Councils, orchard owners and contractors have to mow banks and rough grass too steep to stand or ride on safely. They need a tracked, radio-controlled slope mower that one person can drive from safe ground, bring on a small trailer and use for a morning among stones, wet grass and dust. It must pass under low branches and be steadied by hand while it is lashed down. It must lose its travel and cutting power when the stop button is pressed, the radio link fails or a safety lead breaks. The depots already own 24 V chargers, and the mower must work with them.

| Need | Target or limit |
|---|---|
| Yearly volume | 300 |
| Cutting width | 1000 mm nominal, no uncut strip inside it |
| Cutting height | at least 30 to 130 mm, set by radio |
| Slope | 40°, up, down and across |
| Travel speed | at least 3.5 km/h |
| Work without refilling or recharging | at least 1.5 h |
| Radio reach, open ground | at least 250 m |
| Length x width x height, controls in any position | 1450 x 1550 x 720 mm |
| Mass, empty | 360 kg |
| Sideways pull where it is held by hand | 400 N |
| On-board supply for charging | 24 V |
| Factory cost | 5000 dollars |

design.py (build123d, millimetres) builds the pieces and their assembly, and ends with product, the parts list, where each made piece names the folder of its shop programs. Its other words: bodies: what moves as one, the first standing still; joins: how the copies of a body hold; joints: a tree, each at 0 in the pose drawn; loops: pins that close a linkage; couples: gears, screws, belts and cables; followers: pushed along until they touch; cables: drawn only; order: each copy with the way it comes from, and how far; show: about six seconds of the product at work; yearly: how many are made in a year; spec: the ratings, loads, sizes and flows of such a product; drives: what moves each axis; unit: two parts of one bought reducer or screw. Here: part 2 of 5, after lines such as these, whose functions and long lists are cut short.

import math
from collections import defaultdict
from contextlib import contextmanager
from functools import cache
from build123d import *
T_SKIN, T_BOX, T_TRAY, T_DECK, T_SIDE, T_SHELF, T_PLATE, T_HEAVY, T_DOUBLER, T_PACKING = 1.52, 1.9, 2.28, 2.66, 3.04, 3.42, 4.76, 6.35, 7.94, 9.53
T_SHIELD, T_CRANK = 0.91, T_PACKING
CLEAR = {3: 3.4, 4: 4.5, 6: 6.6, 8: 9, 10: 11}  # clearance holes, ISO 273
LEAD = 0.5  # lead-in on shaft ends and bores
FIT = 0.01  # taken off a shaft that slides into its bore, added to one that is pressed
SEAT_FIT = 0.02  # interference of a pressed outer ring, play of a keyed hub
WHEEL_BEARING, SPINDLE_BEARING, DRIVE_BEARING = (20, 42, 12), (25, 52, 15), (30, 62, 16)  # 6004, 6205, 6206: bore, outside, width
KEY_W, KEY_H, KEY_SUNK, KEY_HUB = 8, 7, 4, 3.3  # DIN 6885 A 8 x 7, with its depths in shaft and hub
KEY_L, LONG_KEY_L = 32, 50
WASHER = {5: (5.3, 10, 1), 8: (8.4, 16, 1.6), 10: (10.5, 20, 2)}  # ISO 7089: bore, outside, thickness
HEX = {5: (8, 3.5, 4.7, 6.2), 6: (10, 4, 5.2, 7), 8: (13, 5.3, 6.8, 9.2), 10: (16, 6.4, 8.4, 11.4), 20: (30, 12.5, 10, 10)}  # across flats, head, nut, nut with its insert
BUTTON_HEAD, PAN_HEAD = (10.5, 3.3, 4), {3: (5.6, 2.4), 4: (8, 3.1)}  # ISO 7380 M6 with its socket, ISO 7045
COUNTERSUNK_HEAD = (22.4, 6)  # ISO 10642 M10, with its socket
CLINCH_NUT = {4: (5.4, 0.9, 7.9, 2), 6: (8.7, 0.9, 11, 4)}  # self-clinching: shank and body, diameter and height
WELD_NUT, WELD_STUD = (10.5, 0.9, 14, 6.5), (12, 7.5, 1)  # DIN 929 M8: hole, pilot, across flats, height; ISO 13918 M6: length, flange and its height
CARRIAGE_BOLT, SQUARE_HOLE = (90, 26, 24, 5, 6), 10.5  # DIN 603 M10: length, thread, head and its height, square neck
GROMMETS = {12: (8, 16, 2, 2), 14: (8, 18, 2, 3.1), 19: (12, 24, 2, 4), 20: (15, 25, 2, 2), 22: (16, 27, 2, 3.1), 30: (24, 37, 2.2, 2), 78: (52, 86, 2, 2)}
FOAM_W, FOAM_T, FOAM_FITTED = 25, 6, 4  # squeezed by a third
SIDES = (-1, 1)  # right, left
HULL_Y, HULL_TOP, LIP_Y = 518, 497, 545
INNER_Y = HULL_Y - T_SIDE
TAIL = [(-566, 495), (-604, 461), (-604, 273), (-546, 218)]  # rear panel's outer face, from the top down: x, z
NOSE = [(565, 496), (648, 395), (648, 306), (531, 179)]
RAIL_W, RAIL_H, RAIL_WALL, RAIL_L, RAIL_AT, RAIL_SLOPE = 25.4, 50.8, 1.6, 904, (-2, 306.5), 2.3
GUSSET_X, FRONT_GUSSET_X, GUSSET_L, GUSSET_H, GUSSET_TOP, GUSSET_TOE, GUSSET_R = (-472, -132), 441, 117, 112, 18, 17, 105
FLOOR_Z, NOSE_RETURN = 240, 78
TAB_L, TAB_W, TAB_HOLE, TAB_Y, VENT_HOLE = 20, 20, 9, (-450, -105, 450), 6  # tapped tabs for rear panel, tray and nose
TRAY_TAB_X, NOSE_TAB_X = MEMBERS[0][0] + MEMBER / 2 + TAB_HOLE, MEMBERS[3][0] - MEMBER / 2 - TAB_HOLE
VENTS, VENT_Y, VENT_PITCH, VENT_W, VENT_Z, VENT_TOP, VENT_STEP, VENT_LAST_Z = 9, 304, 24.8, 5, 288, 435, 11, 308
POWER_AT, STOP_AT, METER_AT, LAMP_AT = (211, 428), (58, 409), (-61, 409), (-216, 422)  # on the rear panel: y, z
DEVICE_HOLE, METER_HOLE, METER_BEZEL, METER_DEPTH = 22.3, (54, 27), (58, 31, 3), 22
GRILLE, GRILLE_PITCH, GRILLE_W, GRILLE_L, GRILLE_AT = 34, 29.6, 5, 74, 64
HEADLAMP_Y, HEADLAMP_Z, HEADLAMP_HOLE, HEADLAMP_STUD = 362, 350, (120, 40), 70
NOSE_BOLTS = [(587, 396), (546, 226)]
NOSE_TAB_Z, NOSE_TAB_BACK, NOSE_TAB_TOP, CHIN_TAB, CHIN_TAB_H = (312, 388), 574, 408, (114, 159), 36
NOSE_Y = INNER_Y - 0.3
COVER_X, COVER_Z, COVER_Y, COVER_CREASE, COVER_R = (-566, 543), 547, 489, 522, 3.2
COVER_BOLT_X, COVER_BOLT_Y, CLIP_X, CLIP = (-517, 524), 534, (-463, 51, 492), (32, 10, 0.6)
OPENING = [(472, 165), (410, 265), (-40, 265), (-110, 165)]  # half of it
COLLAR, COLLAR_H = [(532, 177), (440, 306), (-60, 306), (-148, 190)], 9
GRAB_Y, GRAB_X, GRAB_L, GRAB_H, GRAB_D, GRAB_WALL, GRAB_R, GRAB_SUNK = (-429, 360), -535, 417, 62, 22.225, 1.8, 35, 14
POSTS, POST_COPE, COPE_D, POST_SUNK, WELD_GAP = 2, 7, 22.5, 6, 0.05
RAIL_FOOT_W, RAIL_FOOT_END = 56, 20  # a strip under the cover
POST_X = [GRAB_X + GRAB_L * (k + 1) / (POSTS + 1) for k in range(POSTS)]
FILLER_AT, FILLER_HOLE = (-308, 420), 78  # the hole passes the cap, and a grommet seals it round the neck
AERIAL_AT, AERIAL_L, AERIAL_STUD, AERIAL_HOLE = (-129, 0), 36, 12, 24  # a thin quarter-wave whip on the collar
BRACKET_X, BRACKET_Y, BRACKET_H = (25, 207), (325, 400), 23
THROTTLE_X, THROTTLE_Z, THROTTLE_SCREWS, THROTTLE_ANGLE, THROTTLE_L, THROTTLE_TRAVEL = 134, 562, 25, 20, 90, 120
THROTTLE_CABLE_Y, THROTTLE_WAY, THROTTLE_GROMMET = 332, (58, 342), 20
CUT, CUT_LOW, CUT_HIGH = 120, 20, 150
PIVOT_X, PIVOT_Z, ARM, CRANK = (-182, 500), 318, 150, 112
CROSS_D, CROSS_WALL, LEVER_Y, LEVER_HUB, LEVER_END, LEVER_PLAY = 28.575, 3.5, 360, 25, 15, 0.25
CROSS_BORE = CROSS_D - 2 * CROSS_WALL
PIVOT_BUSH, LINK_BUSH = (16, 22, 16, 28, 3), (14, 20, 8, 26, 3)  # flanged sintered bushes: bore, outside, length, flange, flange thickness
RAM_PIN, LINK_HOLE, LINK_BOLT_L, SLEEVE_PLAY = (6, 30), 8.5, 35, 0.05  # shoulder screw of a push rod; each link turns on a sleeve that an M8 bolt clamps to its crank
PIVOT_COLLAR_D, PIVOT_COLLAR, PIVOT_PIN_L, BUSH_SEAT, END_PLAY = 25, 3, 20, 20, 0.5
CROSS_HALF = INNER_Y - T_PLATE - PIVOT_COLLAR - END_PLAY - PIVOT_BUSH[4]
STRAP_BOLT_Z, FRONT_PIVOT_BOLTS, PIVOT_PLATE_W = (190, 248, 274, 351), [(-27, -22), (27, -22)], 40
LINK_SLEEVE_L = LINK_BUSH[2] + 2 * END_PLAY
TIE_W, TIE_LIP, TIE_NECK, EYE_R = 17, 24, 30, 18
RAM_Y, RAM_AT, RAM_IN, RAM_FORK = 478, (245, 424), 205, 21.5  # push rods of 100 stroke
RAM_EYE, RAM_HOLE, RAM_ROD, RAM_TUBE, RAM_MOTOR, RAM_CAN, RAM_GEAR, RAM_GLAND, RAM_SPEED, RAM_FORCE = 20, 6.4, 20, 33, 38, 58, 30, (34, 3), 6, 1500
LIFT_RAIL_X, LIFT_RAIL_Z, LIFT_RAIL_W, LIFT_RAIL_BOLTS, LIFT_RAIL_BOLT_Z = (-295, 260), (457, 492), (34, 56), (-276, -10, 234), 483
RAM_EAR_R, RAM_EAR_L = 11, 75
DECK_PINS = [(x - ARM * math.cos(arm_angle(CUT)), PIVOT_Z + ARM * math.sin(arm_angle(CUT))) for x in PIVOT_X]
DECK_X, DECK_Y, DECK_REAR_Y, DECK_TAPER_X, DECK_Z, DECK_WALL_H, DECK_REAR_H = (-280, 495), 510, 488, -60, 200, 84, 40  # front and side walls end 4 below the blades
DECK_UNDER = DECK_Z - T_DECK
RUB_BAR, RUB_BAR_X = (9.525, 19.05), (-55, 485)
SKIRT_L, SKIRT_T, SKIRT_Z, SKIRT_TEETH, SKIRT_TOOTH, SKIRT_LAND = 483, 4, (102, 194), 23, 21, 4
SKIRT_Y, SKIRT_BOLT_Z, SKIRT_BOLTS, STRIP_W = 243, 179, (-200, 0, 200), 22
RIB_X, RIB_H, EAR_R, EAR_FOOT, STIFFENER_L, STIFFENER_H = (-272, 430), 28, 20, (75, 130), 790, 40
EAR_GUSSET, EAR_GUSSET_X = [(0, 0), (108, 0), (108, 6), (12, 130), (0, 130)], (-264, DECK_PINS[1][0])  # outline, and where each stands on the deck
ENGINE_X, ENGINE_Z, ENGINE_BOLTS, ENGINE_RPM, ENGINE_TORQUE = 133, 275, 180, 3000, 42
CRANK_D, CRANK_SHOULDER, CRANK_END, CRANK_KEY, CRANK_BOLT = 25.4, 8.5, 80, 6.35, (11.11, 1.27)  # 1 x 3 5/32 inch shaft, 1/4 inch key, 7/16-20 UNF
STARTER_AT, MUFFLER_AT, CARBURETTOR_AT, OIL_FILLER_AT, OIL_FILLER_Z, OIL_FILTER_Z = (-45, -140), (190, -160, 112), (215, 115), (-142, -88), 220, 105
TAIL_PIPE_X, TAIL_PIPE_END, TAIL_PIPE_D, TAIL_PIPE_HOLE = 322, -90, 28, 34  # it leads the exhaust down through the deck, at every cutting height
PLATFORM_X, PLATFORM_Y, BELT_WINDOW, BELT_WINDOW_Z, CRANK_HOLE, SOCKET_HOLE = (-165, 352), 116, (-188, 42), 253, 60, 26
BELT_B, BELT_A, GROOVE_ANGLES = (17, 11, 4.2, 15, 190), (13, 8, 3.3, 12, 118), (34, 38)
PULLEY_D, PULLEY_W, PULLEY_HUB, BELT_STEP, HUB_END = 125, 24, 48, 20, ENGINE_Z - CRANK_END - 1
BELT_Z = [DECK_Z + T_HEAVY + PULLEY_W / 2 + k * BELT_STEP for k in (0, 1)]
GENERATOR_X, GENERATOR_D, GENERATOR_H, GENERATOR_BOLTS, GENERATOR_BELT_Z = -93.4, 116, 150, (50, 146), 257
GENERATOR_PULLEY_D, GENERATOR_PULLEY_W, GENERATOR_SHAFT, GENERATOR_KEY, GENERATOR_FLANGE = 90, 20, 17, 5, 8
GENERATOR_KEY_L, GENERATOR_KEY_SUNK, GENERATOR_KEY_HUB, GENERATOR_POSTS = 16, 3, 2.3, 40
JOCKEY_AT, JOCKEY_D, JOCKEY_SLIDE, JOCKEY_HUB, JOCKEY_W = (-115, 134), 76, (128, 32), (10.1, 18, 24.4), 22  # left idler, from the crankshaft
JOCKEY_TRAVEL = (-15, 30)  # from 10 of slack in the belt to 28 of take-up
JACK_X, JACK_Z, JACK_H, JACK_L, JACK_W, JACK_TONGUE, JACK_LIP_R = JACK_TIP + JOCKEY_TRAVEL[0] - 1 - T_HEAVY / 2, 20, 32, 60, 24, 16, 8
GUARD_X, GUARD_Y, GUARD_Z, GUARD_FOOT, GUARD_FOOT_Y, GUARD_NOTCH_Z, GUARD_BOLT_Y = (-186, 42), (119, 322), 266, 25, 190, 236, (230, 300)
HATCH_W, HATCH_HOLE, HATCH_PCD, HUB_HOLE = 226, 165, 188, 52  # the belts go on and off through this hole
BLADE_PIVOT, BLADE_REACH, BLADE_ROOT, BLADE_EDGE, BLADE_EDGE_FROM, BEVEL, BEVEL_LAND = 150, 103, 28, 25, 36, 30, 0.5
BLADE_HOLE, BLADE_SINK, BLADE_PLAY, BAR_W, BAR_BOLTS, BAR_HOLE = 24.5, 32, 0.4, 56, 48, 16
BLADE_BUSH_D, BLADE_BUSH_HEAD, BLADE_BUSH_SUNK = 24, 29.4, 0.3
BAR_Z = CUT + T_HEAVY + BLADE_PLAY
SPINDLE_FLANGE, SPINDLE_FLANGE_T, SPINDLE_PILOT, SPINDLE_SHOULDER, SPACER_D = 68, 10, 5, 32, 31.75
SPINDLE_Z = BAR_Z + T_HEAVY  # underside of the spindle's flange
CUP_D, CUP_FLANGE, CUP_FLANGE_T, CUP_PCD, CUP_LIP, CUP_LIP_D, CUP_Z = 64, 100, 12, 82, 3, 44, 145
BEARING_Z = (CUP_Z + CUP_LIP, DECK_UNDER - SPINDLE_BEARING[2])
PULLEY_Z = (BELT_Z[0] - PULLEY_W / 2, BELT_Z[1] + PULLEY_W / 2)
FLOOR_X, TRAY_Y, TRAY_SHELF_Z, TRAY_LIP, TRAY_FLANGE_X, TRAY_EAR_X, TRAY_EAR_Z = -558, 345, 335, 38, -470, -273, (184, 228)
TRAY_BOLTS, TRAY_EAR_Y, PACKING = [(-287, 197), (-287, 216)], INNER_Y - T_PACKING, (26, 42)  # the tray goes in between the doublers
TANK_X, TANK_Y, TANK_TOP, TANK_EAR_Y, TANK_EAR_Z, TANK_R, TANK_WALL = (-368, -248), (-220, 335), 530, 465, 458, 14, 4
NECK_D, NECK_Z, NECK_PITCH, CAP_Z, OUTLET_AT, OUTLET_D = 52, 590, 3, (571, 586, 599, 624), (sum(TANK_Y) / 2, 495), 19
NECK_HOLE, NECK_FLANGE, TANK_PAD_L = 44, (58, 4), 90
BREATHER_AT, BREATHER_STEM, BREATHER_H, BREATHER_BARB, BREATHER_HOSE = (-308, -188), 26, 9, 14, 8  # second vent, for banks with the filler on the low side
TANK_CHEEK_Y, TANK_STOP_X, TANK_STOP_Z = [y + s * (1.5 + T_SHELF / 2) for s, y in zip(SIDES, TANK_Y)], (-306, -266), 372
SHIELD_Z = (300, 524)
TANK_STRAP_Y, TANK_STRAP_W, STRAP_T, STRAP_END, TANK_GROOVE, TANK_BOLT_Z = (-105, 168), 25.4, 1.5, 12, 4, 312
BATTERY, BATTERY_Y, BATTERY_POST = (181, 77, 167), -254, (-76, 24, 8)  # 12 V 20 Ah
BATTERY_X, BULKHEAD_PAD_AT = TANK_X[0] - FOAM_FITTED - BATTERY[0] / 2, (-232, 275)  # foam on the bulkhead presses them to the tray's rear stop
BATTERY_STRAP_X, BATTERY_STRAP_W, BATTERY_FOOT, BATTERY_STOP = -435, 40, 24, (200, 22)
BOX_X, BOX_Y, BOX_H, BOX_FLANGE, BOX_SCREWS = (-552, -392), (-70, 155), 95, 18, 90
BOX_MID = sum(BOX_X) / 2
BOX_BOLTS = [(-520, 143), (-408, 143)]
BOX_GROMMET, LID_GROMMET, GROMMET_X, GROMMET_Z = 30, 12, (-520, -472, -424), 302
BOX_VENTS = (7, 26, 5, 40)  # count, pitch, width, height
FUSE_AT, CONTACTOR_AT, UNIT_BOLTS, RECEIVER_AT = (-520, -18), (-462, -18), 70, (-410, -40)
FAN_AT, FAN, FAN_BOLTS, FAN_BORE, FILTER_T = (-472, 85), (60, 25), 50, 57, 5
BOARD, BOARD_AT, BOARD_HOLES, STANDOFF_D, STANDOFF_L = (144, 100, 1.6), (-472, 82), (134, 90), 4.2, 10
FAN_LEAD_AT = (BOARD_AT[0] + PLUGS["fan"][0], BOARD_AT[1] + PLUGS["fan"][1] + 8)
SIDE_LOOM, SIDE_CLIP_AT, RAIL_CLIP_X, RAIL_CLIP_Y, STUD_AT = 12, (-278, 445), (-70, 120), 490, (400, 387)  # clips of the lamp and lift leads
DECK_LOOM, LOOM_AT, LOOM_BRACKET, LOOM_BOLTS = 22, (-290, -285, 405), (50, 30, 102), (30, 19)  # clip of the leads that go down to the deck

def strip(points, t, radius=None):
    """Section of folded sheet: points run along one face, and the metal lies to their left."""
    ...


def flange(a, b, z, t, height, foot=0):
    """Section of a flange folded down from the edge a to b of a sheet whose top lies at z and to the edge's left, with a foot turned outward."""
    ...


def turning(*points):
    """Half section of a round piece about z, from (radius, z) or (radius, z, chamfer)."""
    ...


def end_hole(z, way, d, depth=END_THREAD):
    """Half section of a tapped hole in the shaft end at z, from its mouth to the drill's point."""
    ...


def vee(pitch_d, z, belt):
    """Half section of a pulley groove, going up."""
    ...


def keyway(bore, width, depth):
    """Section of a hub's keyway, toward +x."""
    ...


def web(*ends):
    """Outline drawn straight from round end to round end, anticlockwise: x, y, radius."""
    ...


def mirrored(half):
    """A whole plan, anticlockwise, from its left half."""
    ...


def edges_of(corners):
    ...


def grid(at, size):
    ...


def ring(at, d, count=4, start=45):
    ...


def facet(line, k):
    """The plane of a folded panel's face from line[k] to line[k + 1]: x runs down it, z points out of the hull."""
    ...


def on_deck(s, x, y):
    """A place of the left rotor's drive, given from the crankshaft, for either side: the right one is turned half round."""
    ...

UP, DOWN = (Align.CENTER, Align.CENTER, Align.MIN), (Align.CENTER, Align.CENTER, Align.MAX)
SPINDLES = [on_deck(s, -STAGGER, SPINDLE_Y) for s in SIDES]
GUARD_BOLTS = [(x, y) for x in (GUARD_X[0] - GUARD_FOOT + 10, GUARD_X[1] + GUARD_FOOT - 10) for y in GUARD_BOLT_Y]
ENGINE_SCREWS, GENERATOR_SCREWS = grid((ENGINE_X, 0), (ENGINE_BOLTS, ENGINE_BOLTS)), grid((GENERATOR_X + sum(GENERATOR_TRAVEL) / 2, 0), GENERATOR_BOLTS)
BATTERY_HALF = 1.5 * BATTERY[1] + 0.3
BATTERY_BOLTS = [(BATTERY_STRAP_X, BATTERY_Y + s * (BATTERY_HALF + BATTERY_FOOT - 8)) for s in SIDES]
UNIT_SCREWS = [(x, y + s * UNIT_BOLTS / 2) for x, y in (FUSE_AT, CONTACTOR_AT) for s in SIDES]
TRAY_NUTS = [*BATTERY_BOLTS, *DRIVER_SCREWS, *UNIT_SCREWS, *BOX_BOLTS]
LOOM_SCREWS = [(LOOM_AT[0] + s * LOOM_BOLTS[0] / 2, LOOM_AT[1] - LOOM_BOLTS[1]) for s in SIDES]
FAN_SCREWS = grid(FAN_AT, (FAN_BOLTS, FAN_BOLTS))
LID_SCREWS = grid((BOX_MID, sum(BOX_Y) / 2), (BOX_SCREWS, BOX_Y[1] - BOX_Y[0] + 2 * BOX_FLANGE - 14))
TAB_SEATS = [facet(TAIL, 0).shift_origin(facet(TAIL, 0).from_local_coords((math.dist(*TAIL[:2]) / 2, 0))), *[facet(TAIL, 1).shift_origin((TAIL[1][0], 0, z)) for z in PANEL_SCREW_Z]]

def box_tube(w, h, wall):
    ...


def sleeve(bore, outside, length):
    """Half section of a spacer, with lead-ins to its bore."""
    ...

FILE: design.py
# ---------------------------------------------------------------- covers
@cache
def make_rear_panel():
    with BuildPart() as panel:
        extrude(Plane.XZ * strip(TAIL, T_SKIN), amount=HULL_Y, both=True)
        with BuildSketch(Plane.YZ.offset(TAIL[1][0])):
            for k in range(VENTS):
                low, high = VENT_Z if k < VENTS - 1 else VENT_LAST_Z, VENT_TOP - k * VENT_STEP
                with Locations(*[(s * (VENT_Y + k * VENT_PITCH), (low + high) / 2) for s in SIDES]):
                    SlotOverall(high - low, VENT_W, rotation=90)
            with Locations(POWER_AT, STOP_AT, LAMP_AT):
                Circle(DEVICE_HOLE / 2)
            with Locations(METER_AT):
                Rectangle(*METER_HOLE)
        extrude(amount=T_SKIN, mode=Mode.SUBTRACT)
        for seat in TAB_SEATS:
            with Locations(*[seat.location * Pos(0, s * (INNER_Y - TAB_HOLE)) for s in SIDES]):
                Hole(CLEAR[6] / 2, 2 * T_SKIN)
    return panel.part


@cache
def make_nose():
    t, brow, chin = T_SKIN, facet(NOSE, 0), facet(NOSE, 2)
    edge, front = NOSE_Y - 2 * T_SKIN, NOSE[1][0]
    with BuildPart() as nose:
        extrude(Plane.XZ * strip([*NOSE[::-1], (NOSE[0][0] - NOSE_RETURN, NOSE[0][1])], t), amount=edge, both=True)
        # Two tabs a side lie against the side plates
        extrude(Plane.XY.offset(NOSE_TAB_Z[0]) * strip([(front - 12, -NOSE_Y), (front, -NOSE_Y), (front, NOSE_Y), (front - 12, NOSE_Y)], t), amount=NOSE_TAB_Z[1] - NOSE_TAB_Z[0], dir=(0, 0, 1))
        with BuildSketch(Plane.XZ.offset(edge + t), Plane.XZ.offset(-NOSE_Y)):
            Polygon((front - 10, NOSE_TAB_Z[0]), (front - 10, NOSE_TAB_Z[1]), (NOSE_BOLTS[0][0] + 12, NOSE_TAB_TOP), (NOSE_TAB_BACK, NOSE_TAB_TOP), (NOSE_TAB_BACK, NOSE_TAB_Z[1] - 10), align=None)
        extrude(amount=t)
        across = Plane(origin=chin.from_local_coords((CHIN_TAB[0], 0)), x_dir=chin.y_dir, z_dir=chin.x_dir)
        extrude(across * strip([(NOSE_Y, -CHIN_TAB_H), (NOSE_Y, 0), (-NOSE_Y, 0), (-NOSE_Y, -CHIN_TAB_H)], t), amount=CHIN_TAB[1] - CHIN_TAB[0], dir=chin.x_dir)
        with BuildSketch(Plane.XZ):
            with Locations(*NOSE_BOLTS):
                Circle(CLINCH_NUT[6][0] / 2)
        extrude(amount=HULL_Y, both=True, mode=Mode.SUBTRACT)
        with BuildSketch(brow):
            with Locations((GRILLE_AT, 0)):
                with GridLocations(0, GRILLE_PITCH, 1, GRILLE):
                    SlotOverall(GRILLE_L, GRILLE_W)
        extrude(amount=-t, mode=Mode.SUBTRACT)
        with BuildSketch(Plane.YZ.offset(front)):
            with Locations(*[(s * HEADLAMP_Y, HEADLAMP_Z) for s in SIDES]):
                RectangleRounded(*HEADLAMP_HOLE, 4)
                with GridLocations(2 * HEADLAMP_STUD, 0, 2, 1):
                    Circle(CLEAR[6] / 2)
        extrude(amount=-t, mode=Mode.SUBTRACT)
        with Locations(*[(NOSE_TAB_X, y, NOSE[0][1]) for y in TAB_Y]):
            Hole(CLEAR[6] / 2, 2 * t)
    return nose.part


@cache
def make_cover():
    t, lip = T_SKIN, HULL_TOP + T_SKIN
    rear, front = COVER_X[0] + 2 * t, COVER_X[1] - 2 * t
    side = [(LIP_Y, lip), (HULL_Y, lip), (HULL_Y, COVER_CREASE), (COVER_Y, COVER_Z)]
    flat = COVER_Y - 2 * t
    with BuildPart() as cover:
        extrude(Plane.YZ.offset(rear) * strip([*side, *[(-y, z) for y, z in side[::-1]]], t, COVER_R), amount=front - rear, dir=(1, 0, 0))
        for a, b in (((front, -flat), (front, flat)), ((rear, flat), (rear, -flat))):
            extrude(flange(a, b, COVER_Z, t, COVER_Z - lip), amount=2 * flat)
        with BuildSketch(Plane.YZ.offset(COVER_X[0]), Plane.YZ.offset(COVER_X[1] - t)):  # the end walls follow the bevels
            half = [(HULL_Y, HULL_TOP + LEAD), (HULL_Y, COVER_CREASE), (COVER_Y + 4 * t, COVER_Z - 3.5 * t), (flat, COVER_Z - 3.5 * t)]
            Polygon(*half, *[(-y, z) for y, z in half[::-1]], align=None)
        extrude(amount=t)
        with BuildSketch(Plane.XY.offset(COVER_Z)) as openings:
            Polygon(*mirrored(OPENING), align=None)
            fillet(openings.vertices(), 40)
            with Locations(FILLER_AT):
                Circle(FILLER_HOLE / 2)
            with Locations(*[(x, y) for x in (GRAB_X, *POST_X, GRAB_X + GRAB_L) for y in GRAB_Y]):
                Circle(GRAB_D / 2 + WELD_GAP)
            with Locations(AERIAL_AT):
                Circle(AERIAL_HOLE / 2)
            with Locations(THROTTLE_WAY):
                Circle(GROMMETS[THROTTLE_GROMMET][1] / 2 + 1)
        extrude(amount=-t, mode=Mode.SUBTRACT)
        with Locations(*[(x, s * COVER_BOLT_Y, lip) for x in COVER_BOLT_X for s in SIDES]):
            Hole(CLEAR[6] / 2, 2 * t)
    return cover.part


@cache
def make_collar():
    """The raised rim round the engine opening; its top lies on z = 0."""
    with BuildPart() as collar:
        with BuildSketch():
            Polygon(*mirrored(COLLAR), align=None)
            with BuildSketch(mode=Mode.SUBTRACT) as opening:
                Polygon(*mirrored(OPENING), align=None)
                fillet(opening.vertices(), 40)
            with Locations(AERIAL_AT):
                Circle(CLEAR[6] / 2, mode=Mode.SUBTRACT)
        extrude(amount=-T_SKIN)
        for a, b in edges_of(mirrored(COLLAR)):
            extrude(flange(a, b, 0, T_SKIN, COLLAR_H), amount=math.dist(a, b))
    return collar.part


@cache
def make_grab_rail():
    with BuildPart() as rail:
        with BuildLine(Plane.XZ) as path:
            FilletPolyline((0, -GRAB_SUNK), (0, GRAB_H), (GRAB_L, GRAB_H), (GRAB_L, -GRAB_SUNK), radius=GRAB_R)
        with BuildSketch(Plane.XY.offset(-GRAB_SUNK)):
            Circle(GRAB_D / 2)
            Circle(GRAB_D / 2 - GRAB_WALL, mode=Mode.SUBTRACT)
        sweep(path=path.line)
    return rail.part


@cache
def make_rail_post():
    with BuildPart() as post:
        with BuildSketch(Plane.XY.offset(-POST_SUNK)):
            Circle(GRAB_D / 2)
            Circle(GRAB_D / 2 - GRAB_WALL, mode=Mode.SUBTRACT)
        extrude(amount=POST_SUNK + GRAB_H - GRAB_D / 2 + POST_COPE)
        with Locations((0, 0, GRAB_H)):
            Cylinder(COPE_D / 2, 2 * GRAB_D, rotation=(0, 90, 0), mode=Mode.SUBTRACT)
    return post.part


@cache
def make_rail_foot():
    """Spreads a pull on the grab rail into the cover; about the rail's middle."""
    with BuildPart() as foot:
        with BuildSketch():
            RectangleRounded(GRAB_L + 2 * RAIL_FOOT_END, RAIL_FOOT_W, 12)
            with GridLocations(GRAB_L / (POSTS + 1), 0, POSTS + 2, 1):
                Circle(GRAB_D / 2 + WELD_GAP, mode=Mode.SUBTRACT)
            with Locations((FILLER_AT[0] - GRAB_X - GRAB_L / 2, FILLER_AT[1] - GRAB_Y[1])):
                Circle(GROMMETS[FILLER_HOLE][1] / 2 + 3, mode=Mode.SUBTRACT)
        extrude(amount=T_DECK)
    return foot.part


@cache
def make_throttle_bracket():
    """A channel that stands on z = 0 and guards the throttle lever."""
    with BuildPart() as bracket:
        extrude(Plane.YZ.offset(BRACKET_X[0]) * strip([(BRACKET_Y[0], BRACKET_H), (BRACKET_Y[0], 0), (BRACKET_Y[1], 0), (BRACKET_Y[1], BRACKET_H)], T_BOX), amount=BRACKET_X[1] - BRACKET_X[0], dir=(1, 0, 0))
        fillet(bracket.edges().filter_by(Axis.Y).group_by(Axis.Z)[-1], 6)
        with Locations(*[Plane.XZ.offset(-BRACKET_Y[0]) * Pos(THROTTLE_X + s * THROTTLE_SCREWS, THROTTLE_Z - COVER_Z) for s in SIDES]):
            Hole(CLEAR[6] / 2, 2 * T_BOX)
        with Locations((*THROTTLE_WAY, T_BOX)):
            Hole(THROTTLE_GROMMET / 2, T_BOX)
    return bracket.part


# ---------------------------------------------------------------- lift
@cache
def make_cross_shaft():
    half = [(CROSS_D / 2, CROSS_HALF), (PIVOT_BUSH[1] / 2, CROSS_HALF), (PIVOT_BUSH[1] / 2, CROSS_HALF - BUSH_SEAT), (CROSS_BORE / 2, CROSS_HALF - BUSH_SEAT)]
    with BuildPart() as shaft:
        revolve(turning((CROSS_BORE / 2, 0), (CROSS_D / 2, 0), *half), Axis.Z)
        mirror(about=Plane.XY)
    return shaft.part


@cache
def make_bell_crank():
    """The arm points to -x, the crank to +y."""
    with BuildPart() as crank:
        with BuildSketch():
            add(web((0, 0, LEVER_HUB), (-ARM, 0, LEVER_END)))
            add(web((0, 0, LEVER_HUB), (0, CRANK, LEVER_END)))
            Polygon((0, 0), (0, CRANK / 2), (-CRANK / 2, 0), align=None)
            Circle(CROSS_D / 2 + LEVER_PLAY / 2, mode=Mode.SUBTRACT)
            with Locations((-ARM, 0), (0, CRANK)):
                Circle(LINK_HOLE / 2, mode=Mode.SUBTRACT)
        extrude(amount=T_CRANK / 2, both=True)
    return crank.part


@cache
def make_link_sleeve():
    with BuildPart() as journal:
        revolve(sleeve(LINK_HOLE, LINK_BUSH[0] - SLEEVE_PLAY, LINK_SLEEVE_L), Axis.Z)
    return journal.part


@cache
def make_ram_lever():
    with BuildPart() as lever:
        with BuildSketch():
            add(web((0, 0, LEVER_HUB - 2), (0, CRANK, LEVER_END - 2)))
            Circle(CROSS_D / 2 + LEVER_PLAY / 2, mode=Mode.SUBTRACT)
            with Locations((0, CRANK)):
                Circle(RAM_HOLE / 2, mode=Mode.SUBTRACT)
        extrude(amount=T_SHELF / 2, both=True)
    return lever.part


@cache
def make_ram_ear():
    """Two hang under a lift rail and hold the push rod's rear eye; about the pin."""
    root = LIFT_RAIL_Z[0] - RAM_AT[1] - 3
    with BuildPart() as ear:
        with BuildSketch():
            add(web((0, 0, RAM_EAR_R), (RAM_EAR_R - 3, root, 3), (3 - RAM_EAR_L, root, 3)))
            Circle(RAM_HOLE / 2, mode=Mode.SUBTRACT)
        extrude(amount=T_SHELF / 2, both=True)
    return ear.part


@cache
def make_tie_rod():
    """About its middle. The lip keeps it from buckling when the deck is set down on the ground."""
    half, edge = (PIVOT_X[1] - PIVOT_X[0]) / 2, TIE_W / 2
    with BuildPart() as rod:
        with BuildSketch():
            Rectangle(2 * half, TIE_W)
            with Locations((-half, 0), (half, 0)):
                Circle(EYE_R)
                Circle(LINK_BUSH[1] / 2, mode=Mode.SUBTRACT)
        extrude(amount=T_PLATE / 2, both=True)
        extrude(flange((half - TIE_NECK, edge), (TIE_NECK - half, edge), T_PLATE / 2, T_PLATE, TIE_LIP), amount=2 * (half - TIE_NECK))
    return rod.part


@cache
def make_rear_pivot_plate():
    """About the pin."""
    with BuildPart() as plate:
        with BuildSketch():
            with Locations((0, (STRAP_BOLT_Z[0] + STRAP_BOLT_Z[-1]) / 2 - PIVOT_Z)):
                RectangleRounded(PIVOT_PLATE_W, STRAP_BOLT_Z[-1] - STRAP_BOLT_Z[0] + 26, 8)
            Circle(PIVOT_BUSH[0] / 2 + LEVER_PLAY / 2, mode=Mode.SUBTRACT)
            with Locations(*[(0, z - PIVOT_Z) for z in STRAP_BOLT_Z]):
                Circle(CLEAR[6] / 2, mode=Mode.SUBTRACT)
        extrude(amount=T_PLATE / 2, both=True)
    return plate.part


@cache
def make_front_pivot_plate():
    with BuildPart() as plate:
        with BuildSketch():
            add(web((0, 0, PIVOT_PLATE_W / 2), *[(x, z, 12) for x, z in FRONT_PIVOT_BOLTS]))
            Circle(PIVOT_BUSH[0] / 2 + LEVER_PLAY / 2, mode=Mode.SUBTRACT)
            with Locations(*FRONT_PIVOT_BOLTS):
                Circle(CLEAR[6] / 2, mode=Mode.SUBTRACT)
        extrude(amount=T_PLATE / 2, both=True)
    return plate.part


@cache
def make_pivot_pin():
    """Its collar lies on the pivot plate at z = 0; the spigot ends short, for a plug weld."""
    r, journal = PIVOT_BUSH[0] / 2, PIVOT_BUSH[0] / 2 - 0.04
    with BuildPart() as pin:
        revolve(turning((0, 2 - T_PLATE), (r, 2 - T_PLATE, LEAD), (r, 0), (PIVOT_COLLAR_D / 2, 0), (PIVOT_COLLAR_D / 2, PIVOT_COLLAR), (journal, PIVOT_COLLAR), (journal, PIVOT_COLLAR + PIVOT_PIN_L, 1), (0, PIVOT_COLLAR + PIVOT_PIN_L)), Axis.Z)
    return pin.part


@cache
def make_left_lift_rail():
    """An angle inside the side plate (y = 0), wider where the push rod hangs."""
    t, (low, top), wide = T_PLATE, LIFT_RAIL_Z, RAM_AT[0] - RAM_EAR_L - 8
    with BuildPart() as rail:
        extrude(Plane.YZ.offset(LIFT_RAIL_X[0]) * strip([(-LIFT_RAIL_W[0], low), (0, low), (0, top)], t), amount=LIFT_RAIL_X[1] - LIFT_RAIL_X[0], dir=(1, 0, 0))
        with BuildSketch(Plane.XY.offset(low)):
            Polygon((wide - LIFT_RAIL_W[1] + LIFT_RAIL_W[0], -LIFT_RAIL_W[0]), (wide, -LIFT_RAIL_W[1]), (LIFT_RAIL_X[1], -LIFT_RAIL_W[1]), (LIFT_RAIL_X[1], -LIFT_RAIL_W[0]), align=None)
        extrude(amount=t)
        with Locations(*[(x, RAIL_CLIP_Y - INNER_Y, low + t) for x in RAIL_CLIP_X]):
            Hole(CLEAR[6] / 2, t)
        with Locations(*[Plane.XZ.offset(t) * Pos(x, LIFT_RAIL_BOLT_Z) for x in LIFT_RAIL_BOLTS]):
            Hole(CLEAR[6] / 2, t)
    return rail.part


@cache
def make_right_lift_rail():
    with BuildPart() as rail:
        add(make_left_lift_rail())
        mirror(about=Plane.XZ, mode=Mode.REPLACE)
    return rail.part


# ---------------------------------------------------------------- cutter deck
@cache
def make_deck_shell():
    t, inset = T_DECK, 2 * T_DECK
    corners = mirrored([(DECK_X[1] - inset, DECK_Y - inset), (DECK_TAPER_X, DECK_Y - inset), (DECK_X[0] + inset, DECK_REAR_Y - inset)])
    with BuildPart() as shell:
        with BuildSketch(Plane.XY.offset(DECK_Z)):
            Polygon(*corners, align=None)
            with Locations((ENGINE_X, 0)):
                Circle(HATCH_HOLE / 2, mode=Mode.SUBTRACT)
            with Locations(*SPINDLES):
                Circle(CUP_LIP_D / 2, mode=Mode.SUBTRACT)
            with Locations(*[p for at in SPINDLES for p in ring(at, CUP_PCD)]):
                Circle(CLEAR[8] / 2, mode=Mode.SUBTRACT)
            with Locations(*ENGINE_SCREWS):  # a socket reaches the engine's bolts here
                Circle(SOCKET_HOLE / 2, mode=Mode.SUBTRACT)
            with Locations((ENGINE_X + TAIL_PIPE_X, MUFFLER_AT[1])):
                Circle(TAIL_PIPE_HOLE / 2, mode=Mode.SUBTRACT)
            with Locations(*ring((ENGINE_X, 0), HATCH_PCD), *[on_deck(s, *p) for s in SIDES for p in GUARD_BOLTS]):
                Circle(CLINCH_NUT[6][0] / 2, mode=Mode.SUBTRACT)
            with Locations(*[on_deck(s, JOCKEY_AT[0] + sum(JOCKEY_TRAVEL) / 2, JOCKEY_AT[1]) for s in SIDES]):  # the belt idlers' bolts slide here
                Rectangle(JOCKEY_TRAVEL[1] - JOCKEY_TRAVEL[0] + SQUARE_HOLE, SQUARE_HOLE, mode=Mode.SUBTRACT)
            with Locations(*[on_deck(s, JACK_X, JOCKEY_AT[1]) for s in SIDES]):
                Rectangle(T_HEAVY + LEVER_PLAY, JACK_TONGUE + LEVER_PLAY, mode=Mode.SUBTRACT)
        extrude(amount=-t)
        for a, b in edges_of(corners):
            extrude(flange(a, b, DECK_Z, t, DECK_REAR_H if a[0] == b[0] < 0 else DECK_WALL_H), amount=math.dist(a, b))
        with BuildSketch(Plane.YZ.offset(DECK_X[1] - t)):  # the front wall runs on, and the two corners are welded shut
            with Locations((0, DECK_Z - 3 * t)):
                Rectangle(2 * DECK_Y, DECK_WALL_H - 3 * t, align=(Align.CENTER, Align.MAX))
        extrude(amount=t)
        with BuildSketch(Plane.YZ.offset(DECK_X[0]), Plane.YZ.offset(DECK_X[1] - t)):
            with Locations(*[(s * SKIRT_Y + y, SKIRT_BOLT_Z) for s in SIDES for y in SKIRT_BOLTS]):
                Circle(CLEAR[6] / 2)
        extrude(amount=t, mode=Mode.SUBTRACT)
    return shell.part


@cache
def make_deck_rib():
    """Stiffens the deck, and has the two ears that it hangs by; x and y are the mower's x and z."""
    root = DECK_Z + RIB_H - 10
    with BuildPart() as rib:
        with BuildSketch():
            with Locations((RIB_X[0], DECK_Z)):
                Rectangle(RIB_X[1] - RIB_X[0], RIB_H, align=Align.MIN)
            add(web((*DECK_PINS[0], EAR_R), (RIB_X[0] + 8, root, 6), (RIB_X[0] + EAR_FOOT[0] - 8, root, 6), (EAR_GUSSET_X[0], DECK_Z + EAR_GUSSET[-1][1], 6)))
            add(web((*DECK_PINS[1], EAR_R), (RIB_X[1] - EAR_FOOT[1] + 8, root, 6), (RIB_X[1] - 8, root, 6)))
            with Locations(*DECK_PINS):
                Circle(LINK_BUSH[1] / 2, mode=Mode.SUBTRACT)
        extrude(amount=T_PLATE / 2, both=True)
    return rib.part


@cache
def make_ear_gusset():
    """Braces an ear of the deck rib against side loads; it stands on y = 0 and lies against the ear at x = 0."""
    with BuildPart() as gusset:
        with BuildSketch():
            Polygon(*EAR_GUSSET, align=None)
        extrude(amount=T_SHELF / 2, both=True)
    return gusset.part

@cache
def make_rub_bar():
    """Stiffens the edge of a side wall where the blade passes; its outer face is at +y."""
    with BuildPart() as bar:
        with BuildSketch():
            Trapezoid(RUB_BAR_X[1] - RUB_BAR_X[0], RUB_BAR[0], 45)
        extrude(amount=RUB_BAR[1] / 2, both=True)
    return bar.part


@cache
def make_deck_stiffener():
    """Lies across under each end of the engine platform, and reaches from rib to rib; its welded edge is y = 0."""
    with BuildPart() as stiffener:
        with BuildSketch():
            Trapezoid(STIFFENER_L, STIFFENER_H, 60, align=(Align.CENTER, Align.MIN))
        extrude(amount=T_PLATE / 2, both=True)
    return stiffener.part


@cache
def make_engine_platform():
    """All four walls are welded to the deck, which closes it to a box."""
    t, height = T_SHELF, ENGINE_Z - DECK_Z
    corners = mirrored([(PLATFORM_X[1] - 2 * t, PLATFORM_Y - 2 * t), (PLATFORM_X[0] + 2 * t, PLATFORM_Y - 2 * t)])
    with BuildPart() as platform:
        with BuildSketch(Plane.XY.offset(ENGINE_Z)):
            Polygon(*corners, align=None)
            with Locations((ENGINE_X, 0)):
                Circle(CRANK_HOLE / 2, mode=Mode.SUBTRACT)
            with Locations((GENERATOR_X, 0)):
                SlotCenterToCenter(6, GENERATOR_PULLEY_D + 10, mode=Mode.SUBTRACT)
            with Locations(*ENGINE_SCREWS):
                Circle(CLEAR[8] / 2, mode=Mode.SUBTRACT)
            with Locations(*GENERATOR_SCREWS):
                Circle(WELD_NUT[0] / 2, mode=Mode.SUBTRACT)
        extrude(amount=-t)
        for a, b in edges_of(corners):
            extrude(flange(a, b, ENGINE_Z, t, height), amount=math.dist(a, b))
        with Locations(*[(*on_deck(s, sum(BELT_WINDOW) / 2, PLATFORM_Y), BELT_WINDOW_Z) for s in SIDES]):
            Box(BELT_WINDOW[1] - BELT_WINDOW[0], 3 * t, height, align=DOWN, mode=Mode.SUBTRACT)
    return platform.part


@cache
def make_belt_guard():
    """For the left rotor, from the crankshaft; it stands on z = 0."""
    t, height = T_SKIN, GUARD_Z - DECK_Z
    corners = [(GUARD_X[1] - 2 * t, GUARD_Y[0]), (GUARD_X[1] - 2 * t, GUARD_Y[1] - 2 * t), (GUARD_X[0] + 2 * t, GUARD_Y[1] - 2 * t), (GUARD_X[0] + 2 * t, GUARD_Y[0])]
    with BuildPart() as guard:
        with BuildSketch(Plane.XY.offset(height)):
            Polygon(*corners, align=None)
            with Locations((JOCKEY_AT[0] + sum(JOCKEY_TRAVEL) / 2, GUARD_Y[0])):  # the idler's clamp nut stands above the guard
                RectangleRounded(JOCKEY_TRAVEL[1] - JOCKEY_TRAVEL[0] + GRAB_D + 4, 2 * (JOCKEY_AT[1] - GUARD_Y[0]) + GRAB_D + 4, 6, mode=Mode.SUBTRACT)
        extrude(amount=-t)
        for a, b in edges_of(corners)[:3]:
            extrude(flange(a, b, height, t, height, GUARD_FOOT) if a[0] == b[0] else flange(a, b, height, t, height - 1), amount=math.dist(a, b))
        with Locations((GUARD_X[0], GUARD_FOOT_Y, 0)):  # the idler's slide passes here
            Box(3 * GUARD_FOOT, GUARD_FOOT_Y, GUARD_NOTCH_Z - DECK_Z, align=(Align.CENTER, Align.MAX, Align.MIN), mode=Mode.SUBTRACT)
        with Locations(*[(*p, t) for p in GUARD_BOLTS]):
            Hole(CLEAR[6] / 2, t)
    return guard.part


@cache
def make_inspection_plate():
    with BuildPart() as plate:
        with BuildSketch():
            RectangleRounded(HATCH_W, HATCH_W, 20)
            Circle(HUB_HOLE / 2, mode=Mode.SUBTRACT)
            with Locations(*ring((0, 0), HATCH_PCD)):
                Circle(CLEAR[6] / 2, mode=Mode.SUBTRACT)
        extrude(amount=T_BOX)
    return plate.part


@cache
def make_jockey_slide():
    """About the belt idler's bolt; it covers the slot in the deck at every setting, and the jack screw bears on its lip."""
    half = JOCKEY_SLIDE[0] / 2
    with BuildPart() as slide:
        extrude(Plane.XZ * strip([(-half, JACK_H), (-half, 0), (half, 0)], T_HEAVY, JACK_LIP_R), amount=JOCKEY_SLIDE[1] / 2, both=True)
        Box(SQUARE_HOLE, SQUARE_HOLE, T_HEAVY, align=UP, mode=Mode.SUBTRACT)
    return slide.part


@cache
def make_jack_lug():
    """Carries the screw that pushes a belt idler's slide; it stands on y = 0, with a tongue in the deck."""
    with BuildPart() as lug:
        with BuildSketch() as outline:
            Rectangle(JACK_W, JACK_H, align=(Align.CENTER, Align.MIN))
            fillet(outline.vertices().group_by(Axis.Y)[-1], 6)
            Rectangle(JACK_TONGUE, 2 * T_DECK)
            with Locations((0, JACK_Z)):
                Circle(6 / 2, mode=Mode.SUBTRACT)
        extrude(amount=T_HEAVY / 2, both=True)
    return lug.part


@cache
def make_jockey_post():
    """Two to each belt idler: they set its height, and carry the clamp nut above the guard."""
    with BuildPart() as post:
        revolve(sleeve(WASHER[10][0], GRAB_D, BELT_STEP), Axis.Z)
    return post.part


@cache
def make_spindle():
    """z = 0 is the face that the blade bar lies against."""
    r, shoulder, top = SPINDLE_BEARING[0] / 2, BEARING_Z[0] - SPINDLE_Z, PULLEY_Z[1] - 1 - SPINDLE_Z
    neck = BEARING_Z[1] + SPINDLE_BEARING[2] + 2 - SPINDLE_Z
    with BuildPart() as spindle:
        revolve(turning((0, -SPINDLE_PILOT), (r - 0.1, -SPINDLE_PILOT, LEAD), (r - 0.1, 0), (SPINDLE_FLANGE / 2, 0, LEAD), (SPINDLE_FLANGE / 2, SPINDLE_FLANGE_T, LEAD), (SPINDLE_SHOULDER / 2, SPINDLE_FLANGE_T),
                        (SPINDLE_SHOULDER / 2, shoulder), (r + FIT / 2, shoulder), (r + FIT / 2, neck), (r - FIT, neck + 1), (r - FIT, top, 1), *end_hole(top, -1, 10)), Axis.Z)
        with BuildSketch(Plane.YZ.offset(r - KEY_SUNK)):
            with Locations((0, sum(PULLEY_Z) / 2 - SPINDLE_Z)):
                SlotOverall(KEY_L, KEY_W, rotation=90)
        extrude(amount=2 * KEY_SUNK, mode=Mode.SUBTRACT)
        with Locations(*[(s * BAR_BOLTS / 2, 0, SPINDLE_FLANGE_T) for s in SIDES]):
            Hole(10 / 2, SPINDLE_FLANGE_T)
    return spindle.part


@cache
def make_spindle_housing():
    """A cup bolted under the deck at z = 0: the lower bearing rests on its lip, and the deck holds the upper one down."""
    r, low = (SPINDLE_BEARING[1] - SEAT_FIT) / 2, CUP_Z - DECK_UNDER
    with BuildPart() as cup:
        revolve(turning((CUP_LIP_D / 2, low), (CUP_D / 2, low, 1), (CUP_D / 2, -CUP_FLANGE_T), (CUP_FLANGE / 2, -CUP_FLANGE_T, 1), (CUP_FLANGE / 2, 0, LEAD), (r, 0, LEAD), (r, low + CUP_LIP), (CUP_LIP_D / 2, low + CUP_LIP)), Axis.Z)
        with Locations(*ring((0, 0), CUP_PCD)):
            Hole(8 / 2, CUP_FLANGE_T)
    return cup.part


@cache
def make_bearing_spacer():
    with BuildPart() as spacer:
        revolve(sleeve(SPINDLE_BEARING[0] + 0.2, SPACER_D, BEARING_Z[1] - BEARING_Z[0] - SPINDLE_BEARING[2]), Axis.Z)
    return spacer.part


@cache
def make_pulley_spacer():
    with BuildPart() as spacer:
        revolve(sleeve(SPINDLE_BEARING[0] + 0.2, SPACER_D, PULLEY_Z[0] - DECK_UNDER), Axis.Z)
    return spacer.part


@cache
def make_spindle_pulley():
    """The groove lies on z = 0 and the hub stands up; turned over, it takes the upper belt."""
    r, rim, top = (SPINDLE_BEARING[0] + SEAT_FIT) / 2, PULLEY_D / 2 + BELT_B[2], PULLEY_W / 2 + BELT_STEP
    with BuildPart() as pulley:
        revolve(turning((r, -PULLEY_W / 2, LEAD), (rim, -PULLEY_W / 2, LEAD), *vee(PULLEY_D, 0, BELT_B), (rim, PULLEY_W / 2, LEAD), (PULLEY_HUB / 2, PULLEY_W / 2), (PULLEY_HUB / 2, top, 1), (r, top, LEAD)), Axis.Z)
        extrude(keyway(SPINDLE_BEARING[0], KEY_W, KEY_HUB), amount=top, both=True, mode=Mode.SUBTRACT)
    return pulley.part


@cache
def make_engine_pulley():
    """z = 0 lies against the crankshaft's shoulder."""
    r, rim, top = (CRANK_D + SEAT_FIT) / 2, PULLEY_D / 2 + BELT_B[2], ENGINE_Z - CRANK_SHOULDER
    low, small = PULLEY_Z[0] - top, PULLEY_D + 2 * (BELT_B[2] - BELT_A[2])
    grooves = [*vee(PULLEY_D, BELT_Z[0] - top, BELT_B), *vee(PULLEY_D, BELT_Z[1] - top, BELT_B), *vee(small, GENERATOR_BELT_Z - top, BELT_A)]
    with BuildPart() as pulley:
        revolve(turning((r, HUB_END - top, LEAD), (PULLEY_HUB / 2, HUB_END - top, 1), (PULLEY_HUB / 2, low), (rim, low, LEAD), *grooves, (rim, 0, LEAD), (r, 0, LEAD)), Axis.Z)
        extrude(keyway(CRANK_D, CRANK_KEY, CRANK_KEY / 2), amount=HUB_END - top, mode=Mode.SUBTRACT)
    return pulley.part


@cache
def make_generator_pulley():
    r, rim, half = (GENERATOR_SHAFT + SEAT_FIT) / 2, GENERATOR_PULLEY_D / 2 + BELT_A[2], GENERATOR_PULLEY_W / 2
    with BuildPart() as pulley:
        revolve(turning((r, -half, LEAD), (rim, -half, LEAD), *vee(GENERATOR_PULLEY_D, 0, BELT_A), (rim, half, LEAD), (r, half, LEAD)), Axis.Z)
        extrude(keyway(GENERATOR_SHAFT, GENERATOR_KEY, GENERATOR_KEY_HUB), amount=half, both=True, mode=Mode.SUBTRACT)
    return pulley.part


@cache
def make_blade_bar():
    with BuildPart() as bar:
        with BuildSketch():
            SlotCenterToCenter(2 * BLADE_PIVOT, BAR_W)
            Circle(SPINDLE_BEARING[0] / 2, mode=Mode.SUBTRACT)
            with GridLocations(BAR_BOLTS, 0, 2, 1):
                Circle(WASHER[10][0] / 2, mode=Mode.SUBTRACT)
            with GridLocations(2 * BLADE_PIVOT, 0, 2, 1):
                Circle(BAR_HOLE / 2, mode=Mode.SUBTRACT)
        extrude(amount=T_HEAVY)
    return bar.part


def blade_outline():
    with BuildSketch() as outline:
        Circle(BLADE_ROOT)
        Rectangle(BLADE_REACH, 2 * BLADE_EDGE, align=(Align.MIN, Align.CENTER))
    return outline.sketch


@cache
def make_blade():
    """About its pivot; it swings back when it meets a stone. The edge at -y leads."""
    run = (T_HEAVY - BEVEL_LAND) / math.tan(math.radians(BEVEL))
    with BuildPart() as blade:
        extrude(blade_outline(), amount=T_HEAVY)
        with Locations(Plane.YX):
            CounterSinkHole(BLADE_HOLE / 2, BLADE_SINK / 2, counter_sink_angle=90)
        with BuildSketch(Plane.YZ.offset(BLADE_EDGE_FROM)):
            Polygon((-BLADE_EDGE, BEVEL_LAND), (run - BLADE_EDGE, T_HEAVY), (-BLADE_EDGE, T_HEAVY), align=None)
        extrude(amount=BLADE_REACH, mode=Mode.SUBTRACT)
    return blade.part


@cache
def make_blade_bush():
    """Hardened. Its head and its screw's lie sunk in the blade, and its spigot takes the blade's pull into the bar; z = 0 is the head's face."""
    r, head, bore, mouth, spigot = BLADE_BUSH_D / 2, BLADE_BUSH_HEAD / 2, WASHER[10][0] / 2, COUNTERSUNK_HEAD[0] / 2, BAR_HOLE / 2 - SLEEVE_PLAY
    shoulder = BAR_Z - CUT - BLADE_BUSH_SUNK
    end = shoulder + T_HEAVY - END_PLAY
    with BuildPart() as bush:
        revolve(turning((mouth, 0), (head, 0), (head, LEAD), (r, LEAD + head - r), (r, shoulder), (spigot, shoulder), (spigot, end, LEAD), (bore, end), (bore, mouth - bore)), Axis.Z)
    return bush.part


@cache
def make_skirt():
    """Half of a toothed rubber skirt, about its middle bolt."""
    step, low = SKIRT_L / SKIRT_TEETH, SKIRT_Z[0] - SKIRT_BOLT_Z
    with BuildPart() as skirt:
        with BuildSketch():
            with Locations((0, low + SKIRT_TOOTH)):
                Rectangle(SKIRT_L, SKIRT_Z[1] - SKIRT_Z[0] - SKIRT_TOOTH, align=(Align.CENTER, Align.MIN))
            with GridLocations(step, 0, SKIRT_TEETH, 1):
                Polygon((-SKIRT_LAND / 2, low), (SKIRT_LAND / 2, low), ((step - SKIRT_LAND) / 2, low + SKIRT_TOOTH), ((SKIRT_LAND - step) / 2, low + SKIRT_TOOTH), align=None)
            with Locations(*[(x, 0) for x in SKIRT_BOLTS]):
                Circle(CLEAR[6] / 2, mode=Mode.SUBTRACT)
        extrude(amount=SKIRT_T)
    return skirt.part


@cache
def make_skirt_strip():
    with BuildPart() as clamp:
        with BuildSketch():
            RectangleRounded(SKIRT_L, STRIP_W, 3)
            with Locations(*[(x, 0) for x in SKIRT_BOLTS]):
                Circle(CLEAR[6] / 2, mode=Mode.SUBTRACT)
        extrude(amount=T_BOX)
    return clamp.part


# ---------------------------------------------------------------- rear compartment
@cache
def make_tray():
    """Floor for batteries and controllers, a bulkhead, and the shelf that the tank stands on."""
    t, wall, nut = T_TRAY, TANK_X[0], CLINCH_NUT[6][0]
    edge, front, stop = TRAY_EAR_Y - 2 * t, TANK_X[0] - t, BATTERY_X - BATTERY[0] / 2
    with BuildPart() as tray:
        with BuildSketch(Plane.XY.offset(FLOOR_Z)):
            Polygon(*mirrored([(front, edge), (FLOOR_X, edge)]), align=None)
            with Locations(*[(TRAY_TAB_X, y) for y in TAB_Y]):
                Circle(CLEAR[6] / 2, mode=Mode.SUBTRACT)
            with Locations(*TRAY_NUTS):
                Circle(nut / 2, mode=Mode.SUBTRACT)
            with Locations((stop + 2 * t, BATTERY_Y)):
                Rectangle(stop + 2 * t - FLOOR_X, BATTERY_STOP[0] + 4 * t, align=(Align.MAX, Align.CENTER), mode=Mode.SUBTRACT)
        extrude(amount=-t)
        extrude(Plane.XZ.offset(-BATTERY_Y) * strip([(stop + 2 * t, FLOOR_Z), (stop, FLOOR_Z), (stop, FLOOR_Z + BATTERY_STOP[1])], t), amount=BATTERY_STOP[0] / 2, both=True)
        extrude(Plane.XZ * strip([(TANK_X[1], TRAY_SHELF_Z - TRAY_LIP), (TANK_X[1], TRAY_SHELF_Z), (wall, TRAY_SHELF_Z), (wall, FLOOR_Z), (front - 1, FLOOR_Z)], t), amount=TRAY_Y, both=True)
        for a, b in (((front, edge), (TRAY_FLANGE_X, edge)), ((TRAY_FLANGE_X, -edge), (front, -edge))):
            extrude(flange(a, b, FLOOR_Z, t, FLOOR_Z - TRAY_EAR_Z[0]), amount=math.dist(a, b))
        with BuildSketch(Plane.XZ.offset(TRAY_EAR_Y - t), Plane.XZ.offset(-TRAY_EAR_Y)):
            with Locations((front, TRAY_EAR_Z[0])):
                Rectangle(TRAY_EAR_X - front, TRAY_EAR_Z[1] - TRAY_EAR_Z[0], align=Align.MIN)
            with Locations(*TRAY_BOLTS):
                Circle(CLEAR[6] / 2, mode=Mode.SUBTRACT)
        extrude(amount=t)
        with BuildSketch(Plane.YZ.offset(wall), Plane.YZ.offset(TANK_X[1] - t)):
            with Locations(*[(y, TANK_BOLT_Z) for y in TANK_STRAP_Y]):
                Circle(nut / 2)
        extrude(amount=t, mode=Mode.SUBTRACT)
        with Locations(*[(*p, TRAY_SHELF_Z) for p in LOOM_SCREWS]):
            Hole(nut / 2, t)
        with Locations(*[(sum(TANK_STOP_X) / 2, y, TRAY_SHELF_Z) for y in TANK_CHEEK_Y]):
            Box(TANK_STOP_X[1] - TANK_STOP_X[0] + LEVER_PLAY, T_SHELF + LEVER_PLAY, t, align=DOWN, mode=Mode.SUBTRACT)
    return tray.part


@cache
def make_tray_beam():
    """Lies under the bulkhead, and takes the tank's weight and moment out to the tray's side flanges."""
    with BuildPart() as tube:
        extrude(Plane.XZ * box_tube(RAIL_W, RAIL_H, RAIL_WALL), amount=TRAY_EAR_Y - 2 * T_TRAY, both=True)
    return tube.part


@cache
def make_tank_cheek():
    """Props the tank's shelf; its tongue stands up through it as a stop for the tank's end. x and y are the mower's x and z."""
    rear, front, low, top, bend = TANK_X[0] + T_TRAY, TANK_X[1] - T_TRAY - LEAD, FLOOR_Z + 2 * T_TRAY, TRAY_SHELF_Z - T_TRAY, 1.5 * T_TRAY
    with BuildPart() as cheek:
        with BuildSketch() as outline:
            Polygon((rear, low), (rear + GUSSET_TOE, low), (front, TRAY_SHELF_Z - TRAY_LIP), (front, top - bend), (front - bend, top), (rear + bend, top), (rear, top - bend), align=None)
            with Locations((TANK_STOP_X[0], top)):
                Rectangle(TANK_STOP_X[1] - TANK_STOP_X[0], TANK_STOP_Z - top, align=Align.MIN)
            fillet(outline.vertices().group_by(Axis.Y)[-1], 8)
        extrude(amount=T_SHELF / 2, both=True)
    return cheek.part


@cache
def make_tank_shield():
    """A steel wall between the tank and the electrics, under the tank straps; x and y are the mower's y and z."""
    with BuildPart() as shield:
        with BuildSketch():
            with Locations((sum(TANK_Y) / 2, sum(SHIELD_Z) / 2)):
                RectangleRounded(TANK_Y[1] - TANK_Y[0], SHIELD_Z[1] - SHIELD_Z[0], 8)
            with Locations(*[(y, TANK_BOLT_Z) for y in TANK_STRAP_Y]):
                Circle(CLEAR[6] / 2, mode=Mode.SUBTRACT)
        extrude(amount=T_SHIELD)
    return shield.part


@cache
def make_tray_packing():
    """Fills the gap between an ear of the tray and the side plate."""
    with BuildPart() as packing:
        with BuildSketch():
            RectangleRounded(*PACKING, 4)
            with GridLocations(0, math.dist(*TRAY_BOLTS), 1, 2):
                Circle(CLEAR[6] / 2, mode=Mode.SUBTRACT)
        extrude(amount=T_PACKING / 2, both=True)
    return packing.part


@cache
def make_loom_bracket():
    """Stands on z = 0; the clip lies on its face y = 0."""
    width, foot, height = LOOM_BRACKET
    with BuildPart() as bracket:
        extrude(Plane.YZ * strip([(-foot, 0), (0, 0), (0, height)], T_TRAY), amount=width / 2, both=True)
        chamfer(bracket.edges().filter_by(Axis.Y).group_by(Axis.Z)[-1], 10)
        with Locations(*[(x - LOOM_AT[0], y - LOOM_AT[1], T_TRAY) for x, y in LOOM_SCREWS]):
            Hole(CLEAR[6] / 2, T_TRAY)
        with Locations(Plane.XZ * Pos(0, LOOM_AT[2] - TRAY_SHELF_Z)):
            Hole(CLEAR[6] / 2, T_TRAY)
    return bracket.part


def tank_body(wall=0):
    """The tank's outside, or with wall the room inside it."""
    y0, y1, ear, low, step, top = TANK_Y[0] + wall, TANK_Y[1] - wall, TANK_EAR_Y - wall, TRAY_SHELF_Z + wall, TANK_EAR_Z + wall, TANK_TOP - wall
    with BuildPart() as body:
        with BuildSketch(Plane.YZ.offset(FILLER_AT[0])) as side:
            Polygon((y0, low), (y1, low), (y1, step), (ear, step), (ear, top), (y0, top), align=None)
            fillet(side.vertices().sort_by_distance((y1, step))[0], TANK_R + wall)
            fillet(side.vertices().filter_by(lambda v: v.X > ear - 1 or v.X < y0 + 1 or v.Y < low + 1), TANK_R + 2 - wall)
        extrude(amount=(TANK_X[1] - TANK_X[0]) / 2 - wall, both=True)
        fillet(body.faces().sort_by(Axis.X)[0].edges() + body.faces().sort_by(Axis.X)[-1].edges(), TANK_R - wall)
        with BuildSketch(Plane.YZ.offset(FILLER_AT[0])):  # the straps lie in these grooves
            with Locations(*[(y, top - TANK_GROOVE) for y in TANK_STRAP_Y]):
                Trapezoid(TANK_STRAP_W + 1 + wall + 4 * TANK_GROOVE, 2 * TANK_GROOVE, 45, rotation=180, align=(Align.CENTER, Align.MAX))
        extrude(amount=TANK_X[1] - TANK_X[0], both=True, mode=Mode.SUBTRACT)
    return body.part


@cache
def make_fuel_tank():
    with BuildPart() as tank:
        add(tank_body())
        add(tank_body(TANK_WALL), mode=Mode.SUBTRACT)
        with Locations((*FILLER_AT, TANK_TOP)):
            Hole(NECK_HOLE / 2, 2 * TANK_WALL)
        with Locations((*BREATHER_AT, TANK_TOP)):
            Hole(OUTLET_D / 2, 2 * TANK_WALL)
        with Locations(Plane.YZ.offset(TANK_X[1]) * Pos(*OUTLET_AT)):
            Hole(OUTLET_D / 2, 2 * TANK_WALL)
    return tank.part


@cache
def make_tank_strap():
    low, top = TANK_BOLT_Z - STRAP_END, TANK_TOP - TANK_GROOVE + FOAM_FITTED
    with BuildPart() as strap:
        extrude(Plane.XZ * strip([(TANK_X[0] - T_SHIELD, low), (TANK_X[0] - T_SHIELD, top), (TANK_X[1], top), (TANK_X[1], low)], STRAP_T), amount=TANK_STRAP_W / 2, both=True)
        with Locations(Plane.YZ.offset(TANK_X[1]) * Pos(0, TANK_BOLT_Z)):
            Hole(CLEAR[6] / 2)
    return strap.part


@cache
def make_battery_strap():
    """About the middle battery, on z = 0."""
    half, foot, top = BATTERY_HALF, BATTERY_HALF + BATTERY_FOOT, BATTERY[2] + FOAM_FITTED
    with BuildPart() as strap:
        extrude(Plane.YZ * strip([(-foot, 0), (-half, 0), (-half, top), (half, top), (half, 0), (foot, 0)], T_SKIN), amount=BATTERY_STRAP_W / 2, both=True)
        with Locations(*[(0, y - BATTERY_Y, T_SKIN) for _, y in BATTERY_BOLTS]):
            Hole(CLEAR[6] / 2, T_SKIN)
    return strap.part


@cache
def make_control_box():
    t, top = T_BOX, FLOOR_Z + BOX_H
    inner_x, inner_y = BOX_X[1] - BOX_X[0] - 4 * t, BOX_Y[1] - BOX_Y[0] - 4 * t
    with BuildPart() as box:
        section = [(BOX_Y[0] - BOX_FLANGE, top - t), (BOX_Y[0], top - t), (BOX_Y[0], FLOOR_Z), (BOX_Y[1], FLOOR_Z), (BOX_Y[1], top - t), (BOX_Y[1] + BOX_FLANGE, top - t)]
        extrude(Plane.YZ.offset(BOX_MID) * strip(section, t), amount=inner_x / 2, both=True)
        extrude(Plane.XZ.offset(-sum(BOX_Y) / 2) * strip([(BOX_X[0], top), (BOX_X[0], FLOOR_Z), (BOX_X[1], FLOOR_Z), (BOX_X[1], top)], t), amount=inner_y / 2, both=True)
        with BuildSketch(Plane.XY.offset(FLOOR_Z)):
            with Locations(*UNIT_SCREWS, *BOX_BOLTS):
                Circle(CLEAR[6] / 2)
            with Locations(*grid(BOARD_AT, BOARD_HOLES)):
                Circle(STANDOFF_D / 2)
        extrude(amount=t, mode=Mode.SUBTRACT)
        with Locations(*[(*p, top) for p in LID_SCREWS]):
            Hole(CLINCH_NUT[4][0] / 2, t)
        with BuildSketch(Plane.XZ):
            with Locations(*[(x, GROMMET_Z) for x in GROMMET_X]):
                Circle(BOX_GROMMET / 2)
        extrude(amount=BOX_Y[1], both=True, mode=Mode.SUBTRACT)
        with BuildSketch(Plane.YZ.offset(BOX_X[0])):  # the fan's air leaves here
            with Locations((sum(BOX_Y) / 2, FLOOR_Z + BOX_H / 2)):
                with GridLocations(BOX_VENTS[1], 0, BOX_VENTS[0], 1):
                    SlotOverall(BOX_VENTS[3], BOX_VENTS[2], rotation=90)
        extrude(amount=t, mode=Mode.SUBTRACT)
    return box.part


@cache
def make_box_lid():
    with BuildPart() as lid:
        with BuildSketch():
            with Locations((BOX_MID, sum(BOX_Y) / 2)):
                RectangleRounded(BOX_X[1] - BOX_X[0], BOX_Y[1] - BOX_Y[0] + 2 * BOX_FLANGE, 4)
            with Locations(*LID_SCREWS):
                Circle(CLEAR[4] / 2, mode=Mode.SUBTRACT)
            with Locations(FAN_AT):
                Circle(FAN_BORE / 2, mode=Mode.SUBTRACT)
            with Locations(*FAN_SCREWS):
                Circle(CLINCH_NUT[4][0] / 2, mode=Mode.SUBTRACT)
            with Locations(RECEIVER_AT, FAN_LEAD_AT):
                Circle(LID_GROMMET / 2, mode=Mode.SUBTRACT)
        extrude(amount=T_BOX)
    return lid.part


@cache
def make_control_board():
    with BuildPart() as board:
        with BuildSketch():
            Rectangle(*BOARD[:2])
            with Locations(*grid((0, 0), BOARD_HOLES)):
                Circle(3.2 / 2, mode=Mode.SUBTRACT)
        extrude(amount=BOARD[2])
    return board.part


# ---------------------------------------------------------------- standard parts
def hexagon(flats, height):
    """Head or nut on z = 0, with its corners broken."""
    corner, drop = flats / math.sqrt(3), flats / 16
    with BuildPart() as prism:
        with BuildSketch():
            RegularPolygon(corner, 6)
        extrude(amount=height)
        revolve(turning((0, 0), (flats / 2 - 0.1, 0), (corner + 0.1, drop), (corner + 0.1, height - drop), (flats / 2 - 0.1, height), (0, height)), Axis.Z, mode=Mode.INTERSECT)
    return prism.part


def shank(d, length):
    return turning((0, 0), (0, -length), (d / 2, -length, min(0.6, 0.12 * d)), (d / 2, 0))


@cache
def make_bolt(d, length):
    with BuildPart() as bolt:
        add(hexagon(*HEX[math.floor(d / 2) * 2][:2]))
        revolve(shank(d, length), Axis.Z)
    return bolt.part


def dome(d, height, top):
    """Half section of a button or pan head."""
    with BuildSketch(Plane.XZ) as half:
        with BuildLine():
            Polyline((top / 2, height), (0, height), (0, 0), (d / 2, 0), (d / 2, height / 5))
            RadiusArc((d / 2, height / 5), (top / 2, height), -d / 2)
        make_face()
    return half.sketch


@cache
def make_button_screw(length):
    d, height, socket = BUTTON_HEAD
    with BuildPart() as screw:
        revolve(dome(d, height, socket + 1), Axis.Z)
        revolve(shank(6, length), Axis.Z)
        with BuildSketch(Plane.XY.offset(height)):
            RegularPolygon(socket / 2, 6, major_radius=False)
        extrude(amount=-2, mode=Mode.SUBTRACT)
    return screw.part


@cache
def make_pan_screw(d, length):
    head, height = PAN_HEAD[d]
    with BuildPart() as screw:
        revolve(dome(head, height, d + 0.5), Axis.Z)
        revolve(shank(d, length), Axis.Z)
        with BuildSketch(Plane.XY.offset(height)):
            Rectangle(d, d / 4)
            Rectangle(d / 4, d)
        extrude(amount=-height / 2, mode=Mode.SUBTRACT)
    return screw.part
